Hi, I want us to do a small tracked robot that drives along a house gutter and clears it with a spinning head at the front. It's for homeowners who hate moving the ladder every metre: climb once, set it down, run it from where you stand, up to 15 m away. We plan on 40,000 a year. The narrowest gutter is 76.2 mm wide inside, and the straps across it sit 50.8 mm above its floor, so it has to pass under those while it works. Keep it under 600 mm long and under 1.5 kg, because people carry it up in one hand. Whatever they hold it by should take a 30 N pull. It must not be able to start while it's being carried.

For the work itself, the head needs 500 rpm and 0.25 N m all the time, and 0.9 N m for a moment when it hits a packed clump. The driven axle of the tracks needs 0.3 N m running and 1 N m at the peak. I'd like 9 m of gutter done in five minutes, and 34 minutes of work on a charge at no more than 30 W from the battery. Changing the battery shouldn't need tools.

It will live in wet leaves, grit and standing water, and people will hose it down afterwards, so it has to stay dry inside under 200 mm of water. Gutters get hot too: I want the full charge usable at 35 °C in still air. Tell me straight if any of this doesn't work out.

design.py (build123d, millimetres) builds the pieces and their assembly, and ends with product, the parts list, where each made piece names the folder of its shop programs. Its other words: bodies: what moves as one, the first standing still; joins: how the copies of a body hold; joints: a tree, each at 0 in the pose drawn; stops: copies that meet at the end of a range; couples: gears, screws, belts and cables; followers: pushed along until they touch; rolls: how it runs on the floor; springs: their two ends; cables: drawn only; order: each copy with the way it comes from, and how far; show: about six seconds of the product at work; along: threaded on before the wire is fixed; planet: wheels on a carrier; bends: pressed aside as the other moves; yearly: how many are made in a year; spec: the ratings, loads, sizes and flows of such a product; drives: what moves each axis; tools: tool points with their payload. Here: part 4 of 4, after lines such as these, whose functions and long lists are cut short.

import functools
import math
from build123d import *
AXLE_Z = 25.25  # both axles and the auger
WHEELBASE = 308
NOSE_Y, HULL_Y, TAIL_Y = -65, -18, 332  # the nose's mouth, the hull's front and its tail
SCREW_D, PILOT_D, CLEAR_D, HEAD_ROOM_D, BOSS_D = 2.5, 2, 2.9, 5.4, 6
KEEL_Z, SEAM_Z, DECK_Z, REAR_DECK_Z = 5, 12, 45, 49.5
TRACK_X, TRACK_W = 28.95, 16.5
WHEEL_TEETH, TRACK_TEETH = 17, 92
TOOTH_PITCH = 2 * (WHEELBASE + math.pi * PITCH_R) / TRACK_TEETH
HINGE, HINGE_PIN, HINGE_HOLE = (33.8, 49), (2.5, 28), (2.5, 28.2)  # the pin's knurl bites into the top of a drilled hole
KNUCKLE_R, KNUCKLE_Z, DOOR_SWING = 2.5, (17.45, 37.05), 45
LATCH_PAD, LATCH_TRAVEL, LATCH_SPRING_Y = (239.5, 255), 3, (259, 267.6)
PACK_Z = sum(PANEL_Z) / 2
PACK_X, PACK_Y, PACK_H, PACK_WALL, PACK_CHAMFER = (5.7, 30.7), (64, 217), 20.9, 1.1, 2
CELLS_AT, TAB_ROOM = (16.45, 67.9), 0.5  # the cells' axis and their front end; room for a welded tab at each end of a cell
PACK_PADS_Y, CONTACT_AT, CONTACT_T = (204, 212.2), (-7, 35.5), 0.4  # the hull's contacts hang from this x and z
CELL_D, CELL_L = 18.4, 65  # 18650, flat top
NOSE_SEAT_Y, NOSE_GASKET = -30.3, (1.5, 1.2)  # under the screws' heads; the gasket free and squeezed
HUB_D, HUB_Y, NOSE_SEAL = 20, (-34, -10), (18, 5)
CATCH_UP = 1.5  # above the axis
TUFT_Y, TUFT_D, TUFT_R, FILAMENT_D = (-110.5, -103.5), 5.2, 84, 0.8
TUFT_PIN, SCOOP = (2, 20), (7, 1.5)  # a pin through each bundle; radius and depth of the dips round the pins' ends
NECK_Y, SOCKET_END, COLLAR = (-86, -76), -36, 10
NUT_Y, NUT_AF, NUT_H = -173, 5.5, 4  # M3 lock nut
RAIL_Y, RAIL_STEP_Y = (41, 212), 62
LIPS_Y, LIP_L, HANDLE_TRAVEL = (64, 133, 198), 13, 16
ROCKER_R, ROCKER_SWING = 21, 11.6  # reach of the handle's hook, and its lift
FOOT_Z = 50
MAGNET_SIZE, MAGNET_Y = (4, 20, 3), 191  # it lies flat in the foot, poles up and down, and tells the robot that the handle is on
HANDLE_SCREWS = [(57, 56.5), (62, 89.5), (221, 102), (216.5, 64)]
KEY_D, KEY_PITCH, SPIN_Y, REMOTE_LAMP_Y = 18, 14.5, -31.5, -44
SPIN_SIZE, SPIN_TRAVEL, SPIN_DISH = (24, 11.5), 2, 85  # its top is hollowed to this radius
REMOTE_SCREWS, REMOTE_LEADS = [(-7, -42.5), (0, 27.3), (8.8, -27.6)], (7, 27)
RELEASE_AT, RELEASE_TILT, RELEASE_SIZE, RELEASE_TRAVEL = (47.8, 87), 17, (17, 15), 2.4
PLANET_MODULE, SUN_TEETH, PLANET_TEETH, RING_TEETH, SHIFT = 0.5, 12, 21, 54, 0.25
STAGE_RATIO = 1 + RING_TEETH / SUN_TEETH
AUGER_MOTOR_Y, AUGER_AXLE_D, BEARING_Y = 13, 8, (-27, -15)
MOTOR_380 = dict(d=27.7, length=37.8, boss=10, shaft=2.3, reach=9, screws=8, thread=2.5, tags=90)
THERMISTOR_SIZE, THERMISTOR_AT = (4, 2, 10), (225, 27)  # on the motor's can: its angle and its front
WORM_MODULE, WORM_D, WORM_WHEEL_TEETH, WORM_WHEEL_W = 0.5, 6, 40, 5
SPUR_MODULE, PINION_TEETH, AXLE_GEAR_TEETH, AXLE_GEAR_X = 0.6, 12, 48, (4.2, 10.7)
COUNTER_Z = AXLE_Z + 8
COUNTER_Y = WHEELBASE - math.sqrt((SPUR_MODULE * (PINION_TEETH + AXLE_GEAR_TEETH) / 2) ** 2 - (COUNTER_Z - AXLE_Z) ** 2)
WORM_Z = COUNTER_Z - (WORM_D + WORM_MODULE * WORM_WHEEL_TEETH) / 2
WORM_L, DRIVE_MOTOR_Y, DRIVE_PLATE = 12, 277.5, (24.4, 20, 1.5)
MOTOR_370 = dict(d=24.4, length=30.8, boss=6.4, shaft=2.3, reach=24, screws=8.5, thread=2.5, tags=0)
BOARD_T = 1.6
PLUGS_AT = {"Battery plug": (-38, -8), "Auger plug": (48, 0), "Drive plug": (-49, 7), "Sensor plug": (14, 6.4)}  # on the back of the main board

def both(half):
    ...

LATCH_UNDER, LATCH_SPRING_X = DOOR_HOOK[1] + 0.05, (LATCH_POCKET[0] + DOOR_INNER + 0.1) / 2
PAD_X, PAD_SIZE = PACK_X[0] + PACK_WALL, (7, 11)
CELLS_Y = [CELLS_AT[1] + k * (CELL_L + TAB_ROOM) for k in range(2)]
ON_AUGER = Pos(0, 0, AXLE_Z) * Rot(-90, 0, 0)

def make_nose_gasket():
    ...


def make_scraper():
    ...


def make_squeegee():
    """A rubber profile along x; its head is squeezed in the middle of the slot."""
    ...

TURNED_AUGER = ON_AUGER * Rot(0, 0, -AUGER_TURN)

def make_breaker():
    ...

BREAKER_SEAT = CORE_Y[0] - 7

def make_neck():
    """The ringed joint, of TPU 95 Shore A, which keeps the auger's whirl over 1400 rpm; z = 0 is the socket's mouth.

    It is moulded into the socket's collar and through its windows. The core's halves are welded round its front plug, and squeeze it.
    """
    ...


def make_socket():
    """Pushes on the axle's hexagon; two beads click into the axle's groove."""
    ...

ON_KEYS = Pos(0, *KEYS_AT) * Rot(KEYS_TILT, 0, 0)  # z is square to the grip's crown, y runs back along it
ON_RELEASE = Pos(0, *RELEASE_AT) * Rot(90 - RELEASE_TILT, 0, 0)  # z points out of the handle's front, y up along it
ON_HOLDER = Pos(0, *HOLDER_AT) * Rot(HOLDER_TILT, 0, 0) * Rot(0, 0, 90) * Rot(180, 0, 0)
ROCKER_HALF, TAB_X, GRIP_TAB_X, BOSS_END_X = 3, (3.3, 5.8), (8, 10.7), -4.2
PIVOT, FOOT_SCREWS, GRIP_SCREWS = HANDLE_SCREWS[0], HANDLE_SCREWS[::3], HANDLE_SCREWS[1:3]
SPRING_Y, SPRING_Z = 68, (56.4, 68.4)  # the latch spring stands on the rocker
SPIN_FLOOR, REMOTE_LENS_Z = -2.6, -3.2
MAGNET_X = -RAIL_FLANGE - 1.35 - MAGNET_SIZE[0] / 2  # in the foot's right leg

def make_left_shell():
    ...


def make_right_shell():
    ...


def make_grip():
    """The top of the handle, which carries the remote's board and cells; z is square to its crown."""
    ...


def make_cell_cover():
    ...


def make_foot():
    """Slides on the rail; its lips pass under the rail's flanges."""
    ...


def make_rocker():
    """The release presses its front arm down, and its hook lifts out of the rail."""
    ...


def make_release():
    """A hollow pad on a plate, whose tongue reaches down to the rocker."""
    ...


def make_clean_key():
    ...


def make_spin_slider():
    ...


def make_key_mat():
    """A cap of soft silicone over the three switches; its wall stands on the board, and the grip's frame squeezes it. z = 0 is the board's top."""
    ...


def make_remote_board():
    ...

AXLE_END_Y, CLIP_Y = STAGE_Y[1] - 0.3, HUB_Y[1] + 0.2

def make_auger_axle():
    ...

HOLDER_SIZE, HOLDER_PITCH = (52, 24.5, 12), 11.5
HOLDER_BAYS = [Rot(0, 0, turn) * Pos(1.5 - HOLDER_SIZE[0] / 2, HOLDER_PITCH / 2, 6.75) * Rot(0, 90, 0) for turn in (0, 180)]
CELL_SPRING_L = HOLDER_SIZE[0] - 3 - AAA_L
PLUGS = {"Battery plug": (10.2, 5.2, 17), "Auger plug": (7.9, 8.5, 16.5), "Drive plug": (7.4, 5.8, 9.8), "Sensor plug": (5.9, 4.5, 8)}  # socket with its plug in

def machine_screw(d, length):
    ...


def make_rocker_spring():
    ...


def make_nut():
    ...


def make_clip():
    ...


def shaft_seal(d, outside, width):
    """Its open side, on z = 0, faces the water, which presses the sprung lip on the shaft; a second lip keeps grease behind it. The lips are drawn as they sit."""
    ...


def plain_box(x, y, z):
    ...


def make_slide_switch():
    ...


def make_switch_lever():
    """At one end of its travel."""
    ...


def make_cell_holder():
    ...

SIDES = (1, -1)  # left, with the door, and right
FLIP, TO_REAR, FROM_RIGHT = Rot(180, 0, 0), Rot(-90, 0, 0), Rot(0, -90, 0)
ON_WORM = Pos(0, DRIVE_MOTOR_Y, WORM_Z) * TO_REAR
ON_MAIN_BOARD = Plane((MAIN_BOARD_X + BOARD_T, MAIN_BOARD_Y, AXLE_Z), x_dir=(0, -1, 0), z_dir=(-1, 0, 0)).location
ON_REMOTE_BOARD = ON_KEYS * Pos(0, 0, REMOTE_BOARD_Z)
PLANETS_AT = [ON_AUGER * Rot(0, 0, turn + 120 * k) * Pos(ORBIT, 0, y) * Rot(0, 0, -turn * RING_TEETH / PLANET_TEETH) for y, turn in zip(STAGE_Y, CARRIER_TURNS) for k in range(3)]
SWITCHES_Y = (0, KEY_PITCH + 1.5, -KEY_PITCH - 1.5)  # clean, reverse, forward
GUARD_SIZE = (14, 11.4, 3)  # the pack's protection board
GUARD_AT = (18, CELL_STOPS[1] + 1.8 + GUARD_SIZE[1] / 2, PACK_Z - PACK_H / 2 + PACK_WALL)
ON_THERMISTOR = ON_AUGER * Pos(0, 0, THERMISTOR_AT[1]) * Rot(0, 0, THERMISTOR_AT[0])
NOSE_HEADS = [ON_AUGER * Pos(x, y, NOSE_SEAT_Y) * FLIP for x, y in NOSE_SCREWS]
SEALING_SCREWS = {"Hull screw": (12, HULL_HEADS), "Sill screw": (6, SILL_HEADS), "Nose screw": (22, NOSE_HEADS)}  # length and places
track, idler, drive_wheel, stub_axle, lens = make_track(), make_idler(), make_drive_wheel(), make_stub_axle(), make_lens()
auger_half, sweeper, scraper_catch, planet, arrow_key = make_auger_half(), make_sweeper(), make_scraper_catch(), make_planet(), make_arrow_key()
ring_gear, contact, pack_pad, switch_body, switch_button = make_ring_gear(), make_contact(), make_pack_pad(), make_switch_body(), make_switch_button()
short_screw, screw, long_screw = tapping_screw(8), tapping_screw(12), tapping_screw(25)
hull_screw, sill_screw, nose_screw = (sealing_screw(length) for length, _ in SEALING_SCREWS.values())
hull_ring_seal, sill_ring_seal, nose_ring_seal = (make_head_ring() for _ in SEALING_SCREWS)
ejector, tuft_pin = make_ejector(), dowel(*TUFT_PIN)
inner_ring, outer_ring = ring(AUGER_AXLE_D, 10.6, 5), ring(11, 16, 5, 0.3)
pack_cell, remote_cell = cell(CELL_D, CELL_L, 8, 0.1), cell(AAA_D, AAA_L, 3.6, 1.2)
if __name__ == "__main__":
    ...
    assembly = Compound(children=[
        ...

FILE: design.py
        ON_AUGER * Pos(0, 0, HULL_Y + (NOSE_GASKET[0] - NOSE_GASKET[1]) / 2) * make_nose_gasket(),  # Nose gasket-1
        *[place * nose_screw for place in NOSE_HEADS],  # Nose screw
        *[place * nose_ring_seal for place in NOSE_HEADS],  # Nose screw ring
        *[ON_AUGER * Pos(0, 0, y) * outer_ring for y in BEARING_Y],  # Bearing outer
        *[ON_AUGER * Pos(0, 0, y) * inner_ring for y in BEARING_Y],  # Bearing inner
        ON_AUGER * Pos(0, 0, HUB_Y[0]) * shaft_seal(AUGER_AXLE_D, *NOSE_SEAL),  # Nose seal-1
        TURNED_AUGER * make_auger_axle(),  # Auger axle-1
        ON_AUGER * Pos(0, 0, CLIP_Y) * make_clip(),  # Axle clip-1
        ON_AUGER * make_scraper(),  # Scraper-1
        ON_AUGER * make_squeegee(),  # Squeegee-1
        *[ON_AUGER * Pos(0, -CATCH_UP) * Rot(0, 0, turn) * scraper_catch for turn in (0, 180)],  # Scraper catch

        TURNED_AUGER * make_socket(),  # Socket-1
        TURNED_AUGER * Pos(0, 0, NECK_Y[1]) * make_neck(),  # Neck-1
        *[TURNED_AUGER * Rot(0, 0, turn) * auger_half for turn in (0, 180)],  # Auger half
        *[TURNED_AUGER * Pos(0, 0, y) * sweeper for y in TUFT_Y],  # Sweeper
        *[TURNED_AUGER * Pos(-TUFT_PIN[1] / 2, 0, y) * Rot(0, 90, 0) * tuft_pin for y in TUFT_Y],  # Sweeper pin
        *[TURNED_AUGER * Rot(0, 0, turn) * ejector for turn in (0, 180)],  # Ejector
        TURNED_AUGER * make_breaker(),  # Breaker-1
        TURNED_AUGER * Pos(0, 0, NUT_Y) * make_nut(),  # Breaker nut-1
        TURNED_AUGER * Pos(0, 0, BREAKER_SEAT) * FLIP * machine_screw(3, 16),  # Breaker screw-1

        make_left_shell(),  # Left shell-1
        make_right_shell(),  # Right shell-1
        *[Pos(BOSS_END_X - 2.3, y, z) * FROM_RIGHT * screw for y, z in HANDLE_SCREWS],  # Handle screw
        make_foot(),  # Foot-1
        Pos(MAGNET_X, MAGNET_Y, FOOT_Z - 0.1) * FLIP * plain_box(*MAGNET_SIZE),  # Dock magnet-1
        make_rocker(),  # Rocker-1
        Pos(0, SPRING_Y, SPRING_Z[0]) * make_rocker_spring(),  # Rocker spring-1
        ON_RELEASE * make_release(),  # Release-1
        make_cell_cover(),  # Cell cover-1
        ON_KEYS * make_grip(),  # Grip-1
        ON_KEYS * Pos(0, REMOTE_LAMP_Y, REMOTE_LENS_Z) * lens,  # Lens-2
        ON_KEYS * make_clean_key(),  # Clean key-1
        *[ON_KEYS * Rot(0, 0, turn) * arrow_key for turn in (0, 180)],  # Arrow key
        ON_KEYS * Pos(0, SPIN_Y, 0) * make_spin_slider(),  # Spin slider-1
        ON_REMOTE_BOARD * make_key_mat(),  # Key mat-1
        ON_REMOTE_BOARD * Pos(0, 0, -BOARD_T) * make_remote_board(),  # Remote board-1
        *[ON_REMOTE_BOARD * Pos(x, y, -BOARD_T) * FLIP * short_screw for x, y in REMOTE_SCREWS],  # Board screw
        *[ON_REMOTE_BOARD * Pos(0, y) * switch_body for y in SWITCHES_Y],  # Key switch
        *[ON_REMOTE_BOARD * Pos(0, y) * switch_button for y in SWITCHES_Y],  # Key switch button
        ON_REMOTE_BOARD * Pos(0, SPIN_Y) * make_slide_switch(),  # Spin switch-1
        ON_REMOTE_BOARD * Pos(SPIN_TRAVEL, SPIN_Y) * make_switch_lever(),  # Spin switch lever-1
        ON_HOLDER * make_cell_holder(),  # Cell holder-1
        *[ON_HOLDER * bay * Pos(0, 0, CELL_SPRING_L) * remote_cell for bay in HOLDER_BAYS],  # Remote cell
    ])


# ---------------------------------------------------------------- product

DARK, BLACK, ORANGE, RUBBER, STEEL = "#353538 plastic", "#232325 plastic", "#f49b1c plastic", "#2b2a29 rubber", "stainless steel"
WHEEL_SCREW, DRIVE_MOTOR_SCREW, AUGER_MOTOR_SCREW = (f"{name} screw with thread lock" for name in ("Wheel", "Drive motor", "Auger motor"))
MADE = {
    ("ASA", DARK): ["Hull top", "Hull bottom", "Latch cover", "Scraper", "Left shell", "Right shell", "Cell cover"],
    ("ASA", BLACK): ["Grip", "Arrow key", "Spin slider"],
    ("ASA", ORANGE): ["Nose cone", "Scraper catch", "Foot", "Release"],
    ("ASA", "#ddd8cc plastic"): ["Clean key"],
    ("PC-ABS V0", BLACK): ["Pack top", "Pack bottom"],
    ("PC", "clear"): ["Lens"],
    ("acetal (POM)", DARK): ["Idler", "Drive wheel", "Rail"],
    ("acetal (POM)", ORANGE): ["Door latch"],
    ("acetal (POM)", "white plastic"): ["Planet", "Worm wheel", "Rocker"],
    ("PA6-GF30", BLACK): ["Auger half", "Socket", "Reducer case", "Left case", "Right case"],
    ("PBT-GF30", DARK): ["Door"],
    ("PA6-GF30", ORANGE): ["Breaker"],
    ("rubber EPDM", RUBBER): ["Track", "Ejector", "Squeegee", "Power button"],
    ("TPU", RUBBER): ["Neck"],
    ("foam", RUBBER): ["Door gasket"],
    ("silicone", "#3a3a3c rubber"): ["Hull gasket", "Nose gasket", "Key mat"],
    ("aluminium 1050-H14", "black anodised aluminium"): ["Heat spreader"],
    ("zinc", "zinc"): ["Motor flange"],
    ("sintered steel", "steel"): ["Ring gear", "First carrier", "Output planet", "Second carrier", "Axle gear"],
    ("brass C360", "brass"): ["Sun", "Worm", "Pinion"],
    ("stainless steel 303", STEEL): ["Auger axle", "Drive axle", "Stub axle"],
    ("stainless steel 304", STEEL): ["Latch spring", "Rocker spring"],
    ("galvanised steel DX51D", "zinc steel"): ["Motor plate"],
    ("phosphor bronze", "nickel"): ["Contact", "Pack pad"],
    ("FR4", "green"): ["Main board", "Remote board"],
}
STANDARD = {
    "TAPPING 2.5x8": ["Contact screw", "Lug screw", "Rail screw", "Board screw"],
    "TAPPING 2.5x12": ["Case screw", "Handle screw"],
    "TAPPING 2.5x25": ["Reducer screw"],
    "ISO7045 M2.5x4": [DRIVE_MOTOR_SCREW],
    "ISO7045 M2.5x5": [AUGER_MOTOR_SCREW],
    "ISO7045 M3x6": [WHEEL_SCREW],
    "ISO7045 M3x16": ["Breaker screw"],
    "ISO10511 M3": ["Breaker nut"],
    "ISO2338 2.5x20": ["Countershaft"],
    "ISO2338 2x20": ["Sweeper pin"],
    "DIN6799 6": ["Axle clip"],
    "BEARING 688": ["Bearing outer", "Bearing inner"],
    "BEARING 684": ["Worm bearing outer", "Worm bearing inner"],
}
AUGER_MOTOR = "brushed DC motor 380, 7.2 V 3.06 A, 15125 rpm under load, wound to order, shaft 2.3 x 9, suppressed"
DRIVE_MOTOR = "brushed DC motor 370, 7.2 V 0.8 A, 7600 rpm under load, shaft 2.3 x 24, suppressed"
KEY_SWITCH, SPIN_SWITCH = "tactile switch 6 x 6 x 4.3, surface mount, 1.6 N", "slide switch SP3T, 3 positions, 10.6 x 4.4, 2 mm travel, lever 4"


def unit(name, material, finish, grams, **more):
    return {"bought": name, "material": material, "finish": finish, "grams": grams, **more}


def motor_threads(screws, thread, **_):
    return [{"male": False, "d": thread, "pitch": 0.45, "from": [x, 0, 0], "to": [x, 0, -4]} for x in both(screws)]


pieces = {name: {"folder": name.lower().replace(" ", "_"), "material": material, "finish": finish} for (material, finish), names in MADE.items() for name in names}
pieces |= {name: {"bought": size} for size, names in STANDARD.items() for name in names}
pieces |= {
    "Auger motor": unit(AUGER_MOTOR, "steel", "zinc steel", 70, threads=motor_threads(**MOTOR_380)),
    "Auger motor shaft": unit(AUGER_MOTOR, "steel", "steel", 1.4),
    "Drive motor": unit(DRIVE_MOTOR, "steel", "zinc steel", 50, threads=motor_threads(**MOTOR_370)),
    "Drive motor shaft": unit(DRIVE_MOTOR, "steel", "steel", 1.3),
    "Axle bush": unit("sintered bronze bush 6 x 10 x 10", "sintered bronze SINT-A50, oil-soaked", "bronze, brass-coloured", 3.3),
    "Idler bush": unit("sintered bronze bush 6 x 10 x 6", "sintered bronze SINT-A50, oil-soaked", "bronze, brass-coloured", 2),
    "Axle seal": unit("rotary shaft seal 6 x 12 x 4, two lips, NBR, stainless spring, greased", "rubber NBR", "black rubber", 0.6),
    "Nose seal": unit("rotary shaft seal 8 x 18 x 5, two lips, NBR, stainless spring, greased", "rubber NBR", "black rubber", 2),
    "Hinge pin": unit("hinge pin 2.5 x 28, knurled at one end, stainless", "stainless steel 304", STEEL, 1.1),
    "Stop pin": unit("centre-grooved pin ISO 8743 3 x 28, stainless", "stainless steel 304", STEEL, 1.5),
    "Wheel washer": unit("large washer ISO7093 M3, 9 x 0.8, stainless", "stainless steel 304", "blackened steel", 0.35),
    "Sweeper": unit("bundle of crimped polypropylene filaments 0.8, fused at the middle", "PP", "#161616 plastic", 1.6, flexible=True),
    "Pack cell": unit("CELL 18650", "lithium-ion cell, flat top, 3.6 V 2600 mAh, 20 A", "#3a7fb5 plastic", 46),
    "Remote cell": unit("CELL AAA", "alkaline cell, 1.5 V", "steel", 11.5),
    "Pack guard": unit("protection board for 2 lithium cells in series, 15 A, tripping at 25 A, with thermistor", "FR4", "green", 1.5),
    "Battery plug": unit("keyed plug and socket XT30, 2 ways, 15 A", "PA6", "yellow plastic", 2),
    "Auger plug": unit("keyed plug and socket JST VH, 2 ways, 10 A", "PA6", "white plastic", 1.1),
    "Drive plug": unit("keyed plug and socket JST XH, 2 ways, 3 A", "PA6", "white plastic", 0.4),
    "Sensor plug": unit("keyed plug and socket JST PH, 2 ways, 2 A", "PA6", "white plastic", 0.25),
    "Motor thermistor": unit("NTC thermistor 10k, to 150 C, in a flat head 10 x 4 x 2, on leads", "PBT-GF30", "black plastic", 0.15),
    "Gap filler": unit("two-part silicone gap filler, 2 W/m K, cures in place", "silicone", "#d98fa0 rubber", 7),
    "Vent": unit("self-adhesive vent 8 across, ePTFE membrane on a PET backing, tight to 1 m of water", "PET", "white plastic", 0.02),
    "Dock magnet": unit("block magnet 20 x 4 x 3, magnetised through the 3, neodymium N42, epoxy coated", "neodymium", "black paint", 1.8),
    "Key switch": unit(KEY_SWITCH, "PA6", "black plastic", 0.25),
    "Key switch button": unit(KEY_SWITCH, "acetal (POM)", "grey plastic", 0.03),
    "Spin switch": unit(SPIN_SWITCH, "steel", "zinc steel", 0.46),
    "Spin switch lever": unit(SPIN_SWITCH, "acetal (POM)", "black plastic", 0.04),
    "Cell holder": unit("holder for two AAA cells, with springs and leads, 3 V", "ABS", "black plastic", 5.1),
}
for name, (length, _) in SEALING_SCREWS.items():
    bought = f"sealing screw for plastics 2.5 x {length}, pan head with captive O-ring, stainless"
    pieces[name] = unit(bought, "stainless steel 304", STEEL, round(0.25 + 0.03 * length, 2), threads=[{"male": True, "d": SCREW_D, "pitch": -1.1, "from": [0, 0, 0], "to": [0, 0, -length]}])
    pieces[f"{name} ring"] = unit(bought, "rubber NBR", "black rubber", 0.01)
for name in ("Rail screw", "Handle screw", "Breaker nut", "Sweeper pin"):  # all that gets wet is A2
    pieces[name] |= {"material": "stainless steel 304", "finish": STEEL}
for name in (WHEEL_SCREW, "Breaker screw"):
    pieces[name] |= {"material": "stainless steel 304", "finish": "blackened steel"}
pieces["Contact"]["flexible"] = True
pieces["Hull bottom"]["set"] = True


def copies(name, count, first=1):
    return [f"{name}-{k}" for k in range(first, first + count)]


def one(*names):
    return [f"{name}-1" for name in names]


def point(place, *at):
    return list((place * Pos(*at)).position)


def way(place, *along):
    return list((place * Pos(*along)).position - place.position)


def hinge(name, at, axis, on="hull", **more):
    return {"name": name, "type": "hinge", "on": on, "moves": name, "at": list(at), "axis": axis, **more}


def slide(name, at, axis, travel, on, **more):
    return {"name": name, "type": "slide", "on": on, "moves": name, "at": list(at), "axis": axis, "range": travel, **more}


def put(what, *path, **more):
    """A step of the assembly; the moves lead from the place outward."""
    step = {"put": [what] if isinstance(what, str) else what, **more}
    if len(path) == 1:
        step |= {"from": list(Vector(*path[0]).normalized()), "travel": Vector(*path[0]).length}
    elif path:
        step["path"] = [list(move) for move in path]
    return step


def group(name, *steps):
    return {"group": name, "steps": list(steps)}


def sealed(name):
    """The copies of a sealing screw, each with its ring."""
    count = len(SEALING_SCREWS[name][1])
    return copies(name, count) + copies(f"{name} ring", count)


def plug_pin(name, along):
    """Where a lead leaves a plug on the main board."""
    x, y = PLUGS_AT[name]
    return point(ON_MAIN_BOARD, x - along, y, -PLUGS[name][2])


def lead(d, colour, body, *stations):
    return {"d": d, "finish": f"{colour} rubber", "through": [[body, list(at), list(heading)] for at, heading in stations]}


X, Y, Z, BACK_X, BACK_Y, DOWN = [1, 0, 0], [0, 1, 0], [0, 0, 1], [-1, 0, 0], [0, -1, 0], [0, 0, -1]
UNDER_GRIP, KEY_WAY = way(ON_KEYS, 0, 0, -40), way(ON_KEYS, 0, 0, -1)
ON_AXIS, ON_REAR = (0, 0, AXLE_Z), (0, WHEELBASE, AXLE_Z)
PLANETS = {f"planet {k}": copy for k, copy in enumerate(copies("Planet", 3) + copies("Output planet", 3), 1)}
TRACK_PER_TURN = WHEEL_TEETH * TOOTH_PITCH
POLES = ((-1, "red"), (1, "black"))
CORNER_X, CORNER_Z = PAD_X + 2.2, PACK_H / 2 - PACK_WALL - 1.9  # the pack's leads lie in the corners beside the cells
CELLS_END = CELLS_Y[1] + CELL_L
AUGER_TAGS = [(-1.3, AUGER_MOTOR_Y + MOTOR_380["length"] + 1.5, AXLE_Z + side * MOTOR_380["d"] / 3) for side in SIDES]
THERMISTOR_TAGS = {side: point(ON_THERMISTOR, (MOTOR_380["d"] + THERMISTOR_SIZE[1]) / 2, side, THERMISTOR_SIZE[2]) for side in SIDES}
KEYS = {"clean key": "Clean key-1", "reverse key": "Arrow key-1", "forward key": "Arrow key-2"}

product = {
    "name": "Tracked gutter cleaning robot",
    "yearly": 40000,
    "pieces": pieces,
    "bodies": {
        "hull": one("Hull top"),
        "rear axle": one("Drive axle", "Axle gear") + copies("Drive wheel", 2) + copies("Wheel washer", 2, 3) + copies(WHEEL_SCREW, 2, 3),
        "worm wheel": one("Worm wheel", "Pinion"),
        "drive rotor": one("Drive motor shaft", "Worm", "Worm bearing inner"),
        "left idler": ["Idler-1", "Idler bush-1"],
        "right idler": ["Idler-2", "Idler bush-2"],
        "auger": one("Auger axle", "Axle clip", "Second carrier", "Socket", "Neck", "Breaker", "Breaker nut", "Breaker screw")
        + copies("Bearing inner", 2) + copies("Auger half", 2) + copies("Ejector", 2) + copies("Sweeper", 2) + copies("Sweeper pin", 2),
        "first carrier": one("First carrier"),
        "auger rotor": one("Auger motor shaft", "Sun"),
        **{name: [copy] for name, copy in PLANETS.items()},
        "door": one("Door", "Stop pin", "Pack top", "Pack bottom", "Pack guard") + copies("Pack cell", 2) + copies("Pack pad", 2),
        "door latch": one("Door latch"),
        "handle": one("Left shell", "Right shell", "Foot", "Dock magnet", "Grip", "Cell cover", "Remote board", "Key mat", "Spin switch", "Cell holder", "Rocker spring") + ["Lens-2"]
        + copies("Handle screw", 4) + copies("Board screw", 3) + copies("Key switch", 3) + copies("Remote cell", 2),
        "release": one("Release"),
        "rocker": one("Rocker"),
        **{name: [key, button] for (name, key), button in zip(KEYS.items(), copies("Key switch button", 3))},
        "spin switch": one("Spin slider", "Spin switch lever"),
    },
    "joins": [
        *[[name, "Hull top-1", "press"] for name in one("Hinge pin") + copies("Stub axle", 2) + copies("Axle bush", 2) + copies("Axle seal", 2)],
        *[[name, "Nose cone-1", "press"] for name in one("Nose seal") + copies("Bearing outer", 2)],
        *[[name, "Auger axle-1", "press"] for name in copies("Bearing inner", 2)],  # a close push fit, between the collar and the clip
        *[[f"Idler bush-{k}", f"Idler-{k}", "press"] for k in (1, 2)],
        *[[name, "Main board-1", "solder"] for name in one(*PLUGS)],
        *[[name, "Remote board-1", "solder"] for name in one("Spin switch") + copies("Key switch", 3)],
        *[[name, other, how] for name in copies("Scraper catch", 2) for other, how in (("Scraper-1", "weld"), ("Nose cone-1", "snap"))],
        ["Neck-1", "Socket-1", "overmould"], ["Worm bearing inner-1", "Worm-1", "glue"],  # with retaining compound
        ["Hull bottom-1", "Heat spreader-1", "stake"], ["Gap filler-1", "Heat spreader-1", "glue"],
        ["Sun-1", "Auger motor shaft-1", "press"], ["Worm-1", "Drive motor shaft-1", "press"], ["Pinion-1", "Worm wheel-1", "press"],
        *[[f"Sweeper pin-{k}", f"Sweeper-{k}", "press"] for k in (1, 2)], *[[name, "Door-1", "snap"] for name in one("Pack top", "Pack bottom")],
        ["Hull gasket-1", "Hull bottom-1", "press"], ["Power button-1", "Hull top-1", "snap"], ["Motor thermistor-1", "Auger motor-1", "glue"], ["Dock magnet-1", "Foot-1", "glue"],
        *[[name, "Hull top-1", "glue"] for name in one("Lens", "Door gasket", "Vent")], ["Latch cover-1", "Hull top-1", "weld"], ["Stop pin-1", "Door-1", "press"],
        ["Pack top-1", "Pack bottom-1", "weld"], ["Pack guard-1", "Pack bottom-1", "glue"],
        ["Squeegee-1", "Scraper-1", "press"], ["Auger half-1", "Auger half-2", "weld"], ["Socket-1", "Auger axle-1", "snap"],
        ["Lens-2", "Grip-1", "glue"], ["Cell holder-1", "Grip-1", "glue"], *[["Cell cover-1", name, "snap"] for name in one("Left shell", "Right shell")], ["Spin slider-1", "Spin switch lever-1", "press"],
    ],
    # The pack slides off the open door, auger and scraper pull off forward, and the cell cover unclips; none of these moves is a joint here
    "joints": [
        hinge("rear axle", ON_REAR, X),
        hinge("worm wheel", (0, COUNTER_Y, COUNTER_Z), X),
        hinge("drive rotor", (0, DRIVE_MOTOR_Y, WORM_Z), Y),
        hinge("left idler", (TRACK_X, 0, AXLE_Z), X),
        hinge("right idler", (-TRACK_X, 0, AXLE_Z), X),
        hinge("auger", (0, HULL_Y, AXLE_Z), Y),
        hinge("first carrier", ON_AXIS, Y),
        hinge("auger rotor", (0, AUGER_MOTOR_Y, AXLE_Z), Y),
        *[hinge(name, place.position, Y, "first carrier" if k < 3 else "auger") for k, (name, place) in enumerate(zip(PLANETS, PLANETS_AT))],
        slide("door latch", (LATCH_SPRING_X, LATCH_PAD[0], PACK_Z), Y, [0, LATCH_TRAVEL], "hull"),
        hinge("door", (*HINGE, PACK_Z), DOWN, range=[0, DOOR_SWING], after={"door latch": LATCH_TRAVEL}, holds_by=["Door latch-1", "Door-1"]),
        slide("handle", (0, RAIL_STEP_Y, DECK_Z), Y, [0, HANDLE_TRAVEL], "hull", after={"release": RELEASE_TRAVEL}, holds_by=["Rocker-1", "Rail-1"], lifts_off=True),  # only at the end of its slide
        slide("release", ON_RELEASE.position, way(ON_RELEASE, 0, -1, 0), [0, RELEASE_TRAVEL], "handle"),
        hinge("rocker", (0, *PIVOT), X, "handle", range=[0, ROCKER_SWING]),
        *[slide(name, point(ON_KEYS, 0, y, 0), KEY_WAY, [0, 0.25], "handle") for name, y in zip(KEYS, SWITCHES_Y)],
        slide("spin switch", point(ON_KEYS, 0, SPIN_Y, 0), X, [-SPIN_TRAVEL, SPIN_TRAVEL], "handle", holds_by=["Spin switch lever-1", "Spin switch-1"]),
    ],

    "stops": [
        {"joint": "door", "at": DOOR_SWING, "between": ["Stop pin-1", "Hull top-1"]},
        *[{"joint": "door latch", "at": at, "between": ["Door latch-1", "Latch cover-1"]} for at in (0, LATCH_TRAVEL)],
        *[{"joint": "handle", "at": at, "between": ["Foot-1", "Rail-1"]} for at in (0, HANDLE_TRAVEL)],
        *[{"joint": "release", "at": at, "between": ["Release-1", "Left shell-1"]} for at in (0, RELEASE_TRAVEL)],
    ],
    "couples": [
        {"follows": "worm wheel", "drive": "rear axle", "ratio": -AXLE_GEAR_TEETH / PINION_TEETH, "between": ["Pinion-1", "Axle gear-1"]},
        {"follows": "drive rotor", "drive": "worm wheel", "ratio": -WORM_WHEEL_TEETH, "between": ["Worm-1", "Worm wheel-1"]},
        *[{"follows": name, "drive": "rear axle", "between": [f"Idler-{k}", f"Drive wheel-{k}"], "belt": f"Track-{k}"} for k, name in ((1, "left idler"), (2, "right idler"))],
        {"follows": "first carrier", "drive": "auger", "ratio": STAGE_RATIO, "between": ["First carrier-1", "Output planet-1"], "planet": True},
        {"follows": "auger rotor", "drive": "first carrier", "ratio": STAGE_RATIO, "between": ["Sun-1", "Planet-1"], "planet": True},
        *[{"follows": name, "drive": "first carrier" if k < 3 else "auger", "ratio": -RING_TEETH / PLANET_TEETH, "between": [PLANETS[name], f"Ring gear-{k // 3 + 1}"], "planet": True} for k, name in enumerate(PLANETS)],
    ],
    "followers": [{"joint": "rocker", "between": ["Rocker-1", "Release-1"], "toward": -1}],
    "bends": [[f"Contact-{k}", f"Pack pad-{k}"] for k in (1, 2)] + [["Key mat-1", key] for key in KEYS.values()],
    "springs": [
        {"copy": "Latch spring-1", "from": ["door latch", [LATCH_SPRING_X, LATCH_SPRING_Y[0], PACK_Z]], "to": ["hull", [LATCH_SPRING_X, LATCH_SPRING_Y[1], PACK_Z]]},
        {"copy": "Rocker spring-1", "from": ["rocker", [0, SPRING_Y, SPRING_Z[0]]], "to": ["handle", [0, SPRING_Y, SPRING_Z[1]]]},
    ],
    "rolls": {"along": BACK_Y, "wheels": []},  # it runs on its two tracks, and no wheel touches the floor
    "drives": [
        {"joint": "rear axle", "by": one("Drive motor", "Drive motor shaft"), "rated": 0.3, "peak": 1, "speed": 285},
        {"joint": "auger", "by": one("Auger motor", "Auger motor shaft"), "rated": 0.25, "peak": 0.9, "speed": 3000},
    ],
    "tools": [{"on": "Breaker-1", "at": [0, BREAKER_SEAT - 3.8, AXLE_Z], "payload_kg": 0}],
    # Supply rails. Pack: two 20 A cells in series, 7.2 V, 4 A running and 13.8 A at most, through its 15 A protection board, two pads, two contacts and the 15 A battery plug to the main board's 15 A fuse.
    # 3.3 V, 0.1 A: from the main board's regulator, for the controller with its radio, the lamp, the power key, the thermistor and the Hall switch. Remote: 3 V, 20 mA, from two AAA cells.
    # Auger motor: an H-bridge of four MOSFETs of under 10 milliohms and its shunt, 3.06 A running, by the auger plug and a 0.5 mm2 pair. The controller chops at 11 A, and stops it after 0.1 s there, too soon to warm the 10 A plug,
    # or after 3 s over 5 A. The thermistor on the can reaches an analogue input by the sensor plug: over 85 C the controller slows the tracks, which eases the auger, and at 90 C it stops both motors.
    # It also stops them if the thermistor is open or shorted, or if a driven motor draws no current. Every stop is latched: nothing turns again until its cause has gone and a key is pressed anew.
    # Drive motor: a smaller bridge and its shunt, 0.8 A running and 2.7 A at the limit, by the drive plug and a 0.25 mm2 pair. While the pack gives more than 7.2 V, the controller chops it down to that for both motors.
    # There is no brake, encoder or stop button: the worm holds the tracks, and the power key or a lost signal disables both bridges.
    # While the handle is on the robot, its magnet closes the Hall switch, and neither motor can start.
    "cables": [
        *[lead(1.6, colour, "hull", ((CONTACT_AT[0] - 6, y - 1.8, CONTACT_AT[1] - CONTACT_T), DOWN), ((-7, y - 1.8, 28), X), ((-0.5, y - 3, 22.5), DOWN), (plug_pin("Battery plug", 2.5 * side), BACK_X))
          for y, (side, colour) in zip(PACK_PADS_Y, POLES)],
        lead(1.6, "red", "hull", (plug_pin("Auger plug", -1.98), X), ((-3, 109, 26), BACK_Y), ((-9, 90, 28), BACK_Y), ((-8.5, 62, 32), BACK_Y), (AUGER_TAGS[0], X)),
        *[lead(0.8, "white", "hull", (plug_pin("Sensor plug", side), X), ((-11.8 - 0.6 * side, 143, 33), BACK_Y), ((-11.8 - 0.6 * side, 60, 36), BACK_Y), (THERMISTOR_TAGS[-side], BACK_Y)) for side in SIDES],
        lead(1.6, "black", "hull", (plug_pin("Auger plug", 1.98), X), ((0, 111, 23), BACK_Y), ((-9, 90, 20), BACK_Y), ((-10, 62, 16.5), BACK_Y), (AUGER_TAGS[1], X)),
        *[lead(1.2, colour, "hull", (plug_pin("Drive plug", -1.25 * side), X), ((-9 + 1.3 * side, 223, 31), Y),
               (point(ON_WORM, side * MOTOR_370["d"] / 3, 0, -MOTOR_370["length"] - 4), Y)) for side, colour in POLES],
        # In the pack: a folded nickel tab joins the cells, and the leads are thin-wall 0.5 mm2; the welded tabs that take them are left out
        lead(0.3, "grey", "door", ((CELLS_AT[0], CELLS_Y[0] + CELL_L, PACK_Z), Y), ((CELLS_AT[0], CELLS_Y[1], PACK_Z), Y)) | {"finish": "nickel"},
        lead(1.2, "black", "door", ((CELLS_AT[0] - 4.5, CELLS_AT[1] - 0.6, PACK_Z), BACK_Y), ((CORNER_X, CELLS_AT[1] + 2, PACK_Z - CORNER_Z), Y), ((CORNER_X, CELLS_END - 4, PACK_Z - CORNER_Z), Y),
             ((GUARD_AT[0] - GUARD_SIZE[0] / 2, GUARD_AT[1] - 3, GUARD_AT[2] + 2), X)),
        lead(1.2, "red", "door", ((CELLS_AT[0], CELLS_END, PACK_Z), Y), ((CELLS_AT[0], CELLS_END + 5.5, GUARD_AT[2] + GUARD_SIZE[2]), DOWN)),
        *[lead(1.2, colour, "door", ((PAD_X + CONTACT_T, y + 2, PACK_Z), X), ((PAD_X + 6, y, GUARD_AT[2] + GUARD_SIZE[2]), DOWN)) for y, (_, colour) in zip((PACK_PADS_Y[0], PACK_PADS_Y[1] - 2), POLES)],
        lead(0.8, "white", "door", ((CORNER_X + 0.6, CELLS_AT[1] + CELL_L - 1.5, PACK_Z + CORNER_Z - 0.8), Y), ((CORNER_X, CELLS_END - 4, PACK_Z + CORNER_Z), Y),
             ((GUARD_AT[0] - 2, CELLS_END + 8, GUARD_AT[2] + GUARD_SIZE[2]), DOWN)),  # senses the junction of the cells
        *[lead(1, colour, "handle", (point(ON_HOLDER, -HOLDER_SIZE[0] / 2, 6 * side, 4), way(ON_HOLDER, -1, 0, 0)), (point(ON_REMOTE_BOARD, REMOTE_LEADS[0] * side, REMOTE_LEADS[1], 0), KEY_WAY)) for side, colour in POLES],
    ],
    "order": [
        put("Hull top-1"),
        put("Lens-1", (8, 0, 0), (0, 0, -40)),
        put("Vent-1", (0, 0, -40)),
        put("Power button-1", (-15, 0, 0)),
        group("latch", put("Latch cover-1"), put("Door latch-1", (-15, 0, 0)), put("Latch spring-1", (-15, 0, 0))),
        put("@latch", (15, 0, 0)),
        put(copies("Contact", 2), (0, 0, -40)),
        put(copies("Contact screw", 2), (0, 0, -45)),
        group("main board", put("Main board-1"), put(one(*PLUGS), (20, 0, 0))),
        put("@main board", (0, 0, -40)),
        group("auger drive",
              put(one("Auger motor", "Auger motor shaft")),
              put("Motor thermistor-1", way(ON_THERMISTOR, 10, 0, 0)),
              put("Sun-1", (0, -15, 0)),
              put("Motor flange-1", (0, -20, 0)),
              put(copies(AUGER_MOTOR_SCREW, 2), (0, -20, 0)),
              put("Ring gear-1", (0, -20, 0)),
              put(copies("Planet", 3), (0, -20, 0)),
              put("First carrier-1", (0, -20, 0)),
              put("Ring gear-2", (0, -20, 0)),
              put(copies("Output planet", 3), (0, -20, 0)),
              put("Second carrier-1", (0, -20, 0)),
              put("Reducer case-1", (0, -20, 0)),
              put(copies("Reducer screw", 4), (0, 75, 0))),
        put("@auger drive", (0, 0, -45)),  # its gears are greased as they go in, and so are those of the track drive
        group("worm", put("Worm-1"), put(one("Worm bearing inner", "Worm bearing outer"), (0, -10, 0))),
        group("worm motor",
              put(one("Drive motor", "Drive motor shaft")),
              put("Motor plate-1", (0, 30, 0)),
              put(copies(DRIVE_MOTOR_SCREW, 2), (0, 35, 0)),
              put("@worm", (0, 25, 0))),
        group("counter gear", put("Worm wheel-1"), put("Pinion-1", (15, 0, 0))),
        group("track drive",
              put("Right case-1"),
              put("Countershaft-1", (25, 0, 0)),
              put("@worm motor", (30, 0, 0)),
              put("@counter gear", (25, 0, 0), lead=math.pi * WORM_WHEEL_TEETH * WORM_D, at=[0, COUNTER_Y, COUNTER_Z]),
              put("Axle gear-1", (25, 0, 0)),
              put("Left case-1", (35, 0, 0)),
              put(copies("Case screw", 2), (-30, 0, 0))),
        put("@track drive", (0, 0, -45)),
        put("Drive axle-1", (-65, 0, 0)),
        *[put(f"{name}-{k}", (30 * side, 0, 0)) for name in ("Axle bush", "Axle seal", "Stub axle") for k, side in enumerate(SIDES, 1)],
        put("Lug screw-1", (0, 0, -45)),
        put("Door gasket-1", (10, 0, 0)),
        group("pack",
              put("Pack bottom-1"),
              put("Pack guard-1", (0, 0, 15)),
              put(copies("Pack pad", 2), (0, 0, 15)),
              *[put(name, (0, 0, 20)) for name in copies("Pack cell", 2)],
              put("Pack top-1", (0, 0, 15))),
        group("door", put("Door-1"), put("@pack", (0, 180, 0))),
        put("@door", (8, 0, 0), (0, 2.6, 0), (32, 0, 0), aside={"Door latch-1": [0, LATCH_TRAVEL, 0]}),
        put("Hinge pin-1", (0, 0, 40)),
        put("Stop pin-1", (0, 0, -35)),
        group("hull bottom", put("Hull bottom-1"), put("Heat spreader-1", (0, 0, 40)), put("Gap filler-1", in_place="poured"), put("Hull gasket-1", (0, 0, 40))),
        put("@hull bottom", (0, 0, -35)),  # on the upturned upper shell, in which board and drives lie
        put(sealed("Hull screw") + sealed("Sill screw"), (0, 0, -40)),
        group("auger axle", put("Auger axle-1"), put(["Bearing outer-1", "Bearing inner-1"], (0, 30, 0))),  # pressed by its inner ring, up to the collar
        group("nose",
              put("Nose cone-1"),
              put("@auger axle", (0, -65, 0)),  # pressed by the bearing's outer ring, with a sleeve over the collar
              put(["Bearing outer-2", "Bearing inner-2"], (0, 15, 0)),  # pressed by both rings, while axle and nose stand on one anvil
              put("Axle clip-1", (-30, 0, 0)),
              put("Nose seal-1", (0, -40, 0)),
              put("Nose gasket-1", (0, 20, 0))),
        put("@nose", (0, -25, 0)),
        put(sealed("Nose screw"), (0, -60, 0)),
        put("Rail-1", (0, 0, 10)),
        put(copies("Rail screw", 4), (0, 0, 15)),
        *[group(f"idler {k}", put(f"Idler-{k}"), put(f"Idler bush-{k}", (15 * side, 0, 0))) for k, side in enumerate(SIDES, 1)],
        *[put([f"@idler {k}"], (20 * side, 0, 0)) for k, side in enumerate(SIDES, 1)],
        *[put(f"Drive wheel-{k}", (20 * side, 0, 0)) for k, side in enumerate(SIDES, 1)],
        *[put([f"{name}-{k}", f"{name}-{k + 2}"], (15 * side, 0, 0)) for name in ("Wheel washer", WHEEL_SCREW) for k, side in enumerate(SIDES, 1)],
        put(copies("Track", 2), in_place="wound"),  # stretched over the wheels
        group("scraper",
              put("Scraper-1"),
              *[put(f"Scraper catch-{k}", (-6 * side, 0, 0), (0, 35, 0)) for k, side in enumerate(SIDES, 1)],
              put("Squeegee-1", (70, 0, 0))),
        put("@scraper", (0, -50, 0)),
        group("neck", put("Socket-1"), put("Neck-1", (0, -20, 0))),  # the two come from the neck's mould as one
        group("auger",
              put("Auger half-1"),
              put("@neck", way(TURNED_AUGER, 0, -30, 0)),
              put("Breaker nut-1", way(TURNED_AUGER, 0, -30, 0)),
              put("Auger half-2", way(TURNED_AUGER, 0, -30, 0)),
              *[put(name, in_place="threaded") for name in copies("Sweeper", 2)],  # each is drawn straight through its hole in the welded core
              put(copies("Sweeper pin", 2), way(TURNED_AUGER, 25, 0, 0)),
              put(copies("Ejector", 2), (0, -70, 0)),
              put("Breaker-1", (0, -15, 0)),
              put("Breaker screw-1", (0, -25, 0))),
        put("@auger", (0, -45, 0)),
        group("remote board",
              put("Remote board-1"),
              *[put([f"Key switch-{k}", f"Key switch button-{k}"], way(ON_KEYS, 0, 0, 10)) for k in (1, 2, 3)],
              put(one("Spin switch", "Spin switch lever"), way(ON_KEYS, 0, 0, 10))),
        group("grip",
              put("Grip-1"),
              *[put(name, UNDER_GRIP) for name in ("Lens-2", *KEYS.values(), "Key mat-1")],
              put("@remote board", UNDER_GRIP),
              put(copies("Board screw", 3), UNDER_GRIP),
              put("Spin slider-1", way(ON_KEYS, 0, 0, 15)),
              put("Cell holder-1", way(ON_HOLDER, 0, 0, 35))),
        group("foot", put("Foot-1"), put("Dock magnet-1", (0, 0, 10)), put("Rocker-1", (0, 0, 20))),
        group("handle",
              put("Left shell-1"),
              *[put(name, (-45, 0, 0)) for name in ("@grip", "@foot", "Release-1")],
              put("Rocker spring-1", (-30, 0, 0)),
              put("Right shell-1", (-45, 0, 0)),
              put(copies("Handle screw", 4), (-35, 0, 0)),
              *[put(name, way(ON_HOLDER, 0, 0, 26), (40, 0, 0)) for name in copies("Remote cell", 2)],
              put("Cell cover-1", (0, 0, -20), (40, 0, 0))),
        put("@handle", (0, HANDLE_TRAVEL, 0), (0, 0, 20)),
    ],
    "show": [
        {"move": {"release": RELEASE_TRAVEL}, "seconds": 0.3},
        {"move": {"handle": HANDLE_TRAVEL}, "seconds": 0.5},
        {"move": {"spin switch": SPIN_TRAVEL, "clean key": 0.25}, "seconds": 0.3},
        {"move": {"auger": 1440, "rear axle": 540, "roll": 1.5 * TRACK_PER_TURN}, "seconds": 3, "steady": True},
        {"move": {"auger": 720, "rear axle": 180, "roll": 0.5 * TRACK_PER_TURN}, "seconds": 2, "steady": True},
    ],
    "spec": {
        "grams": 1260, "volts": 7.2, "watts": 30, "run_hours": 0.57,
        "loads": [{"joint": "auger", "newton_metres": 0.9}, {"joint": "rear axle", "newton_metres": 1}, *[{"on": name, "newtons": 15, "way": Z} for name in one("Left shell", "Right shell")]],
    },
}
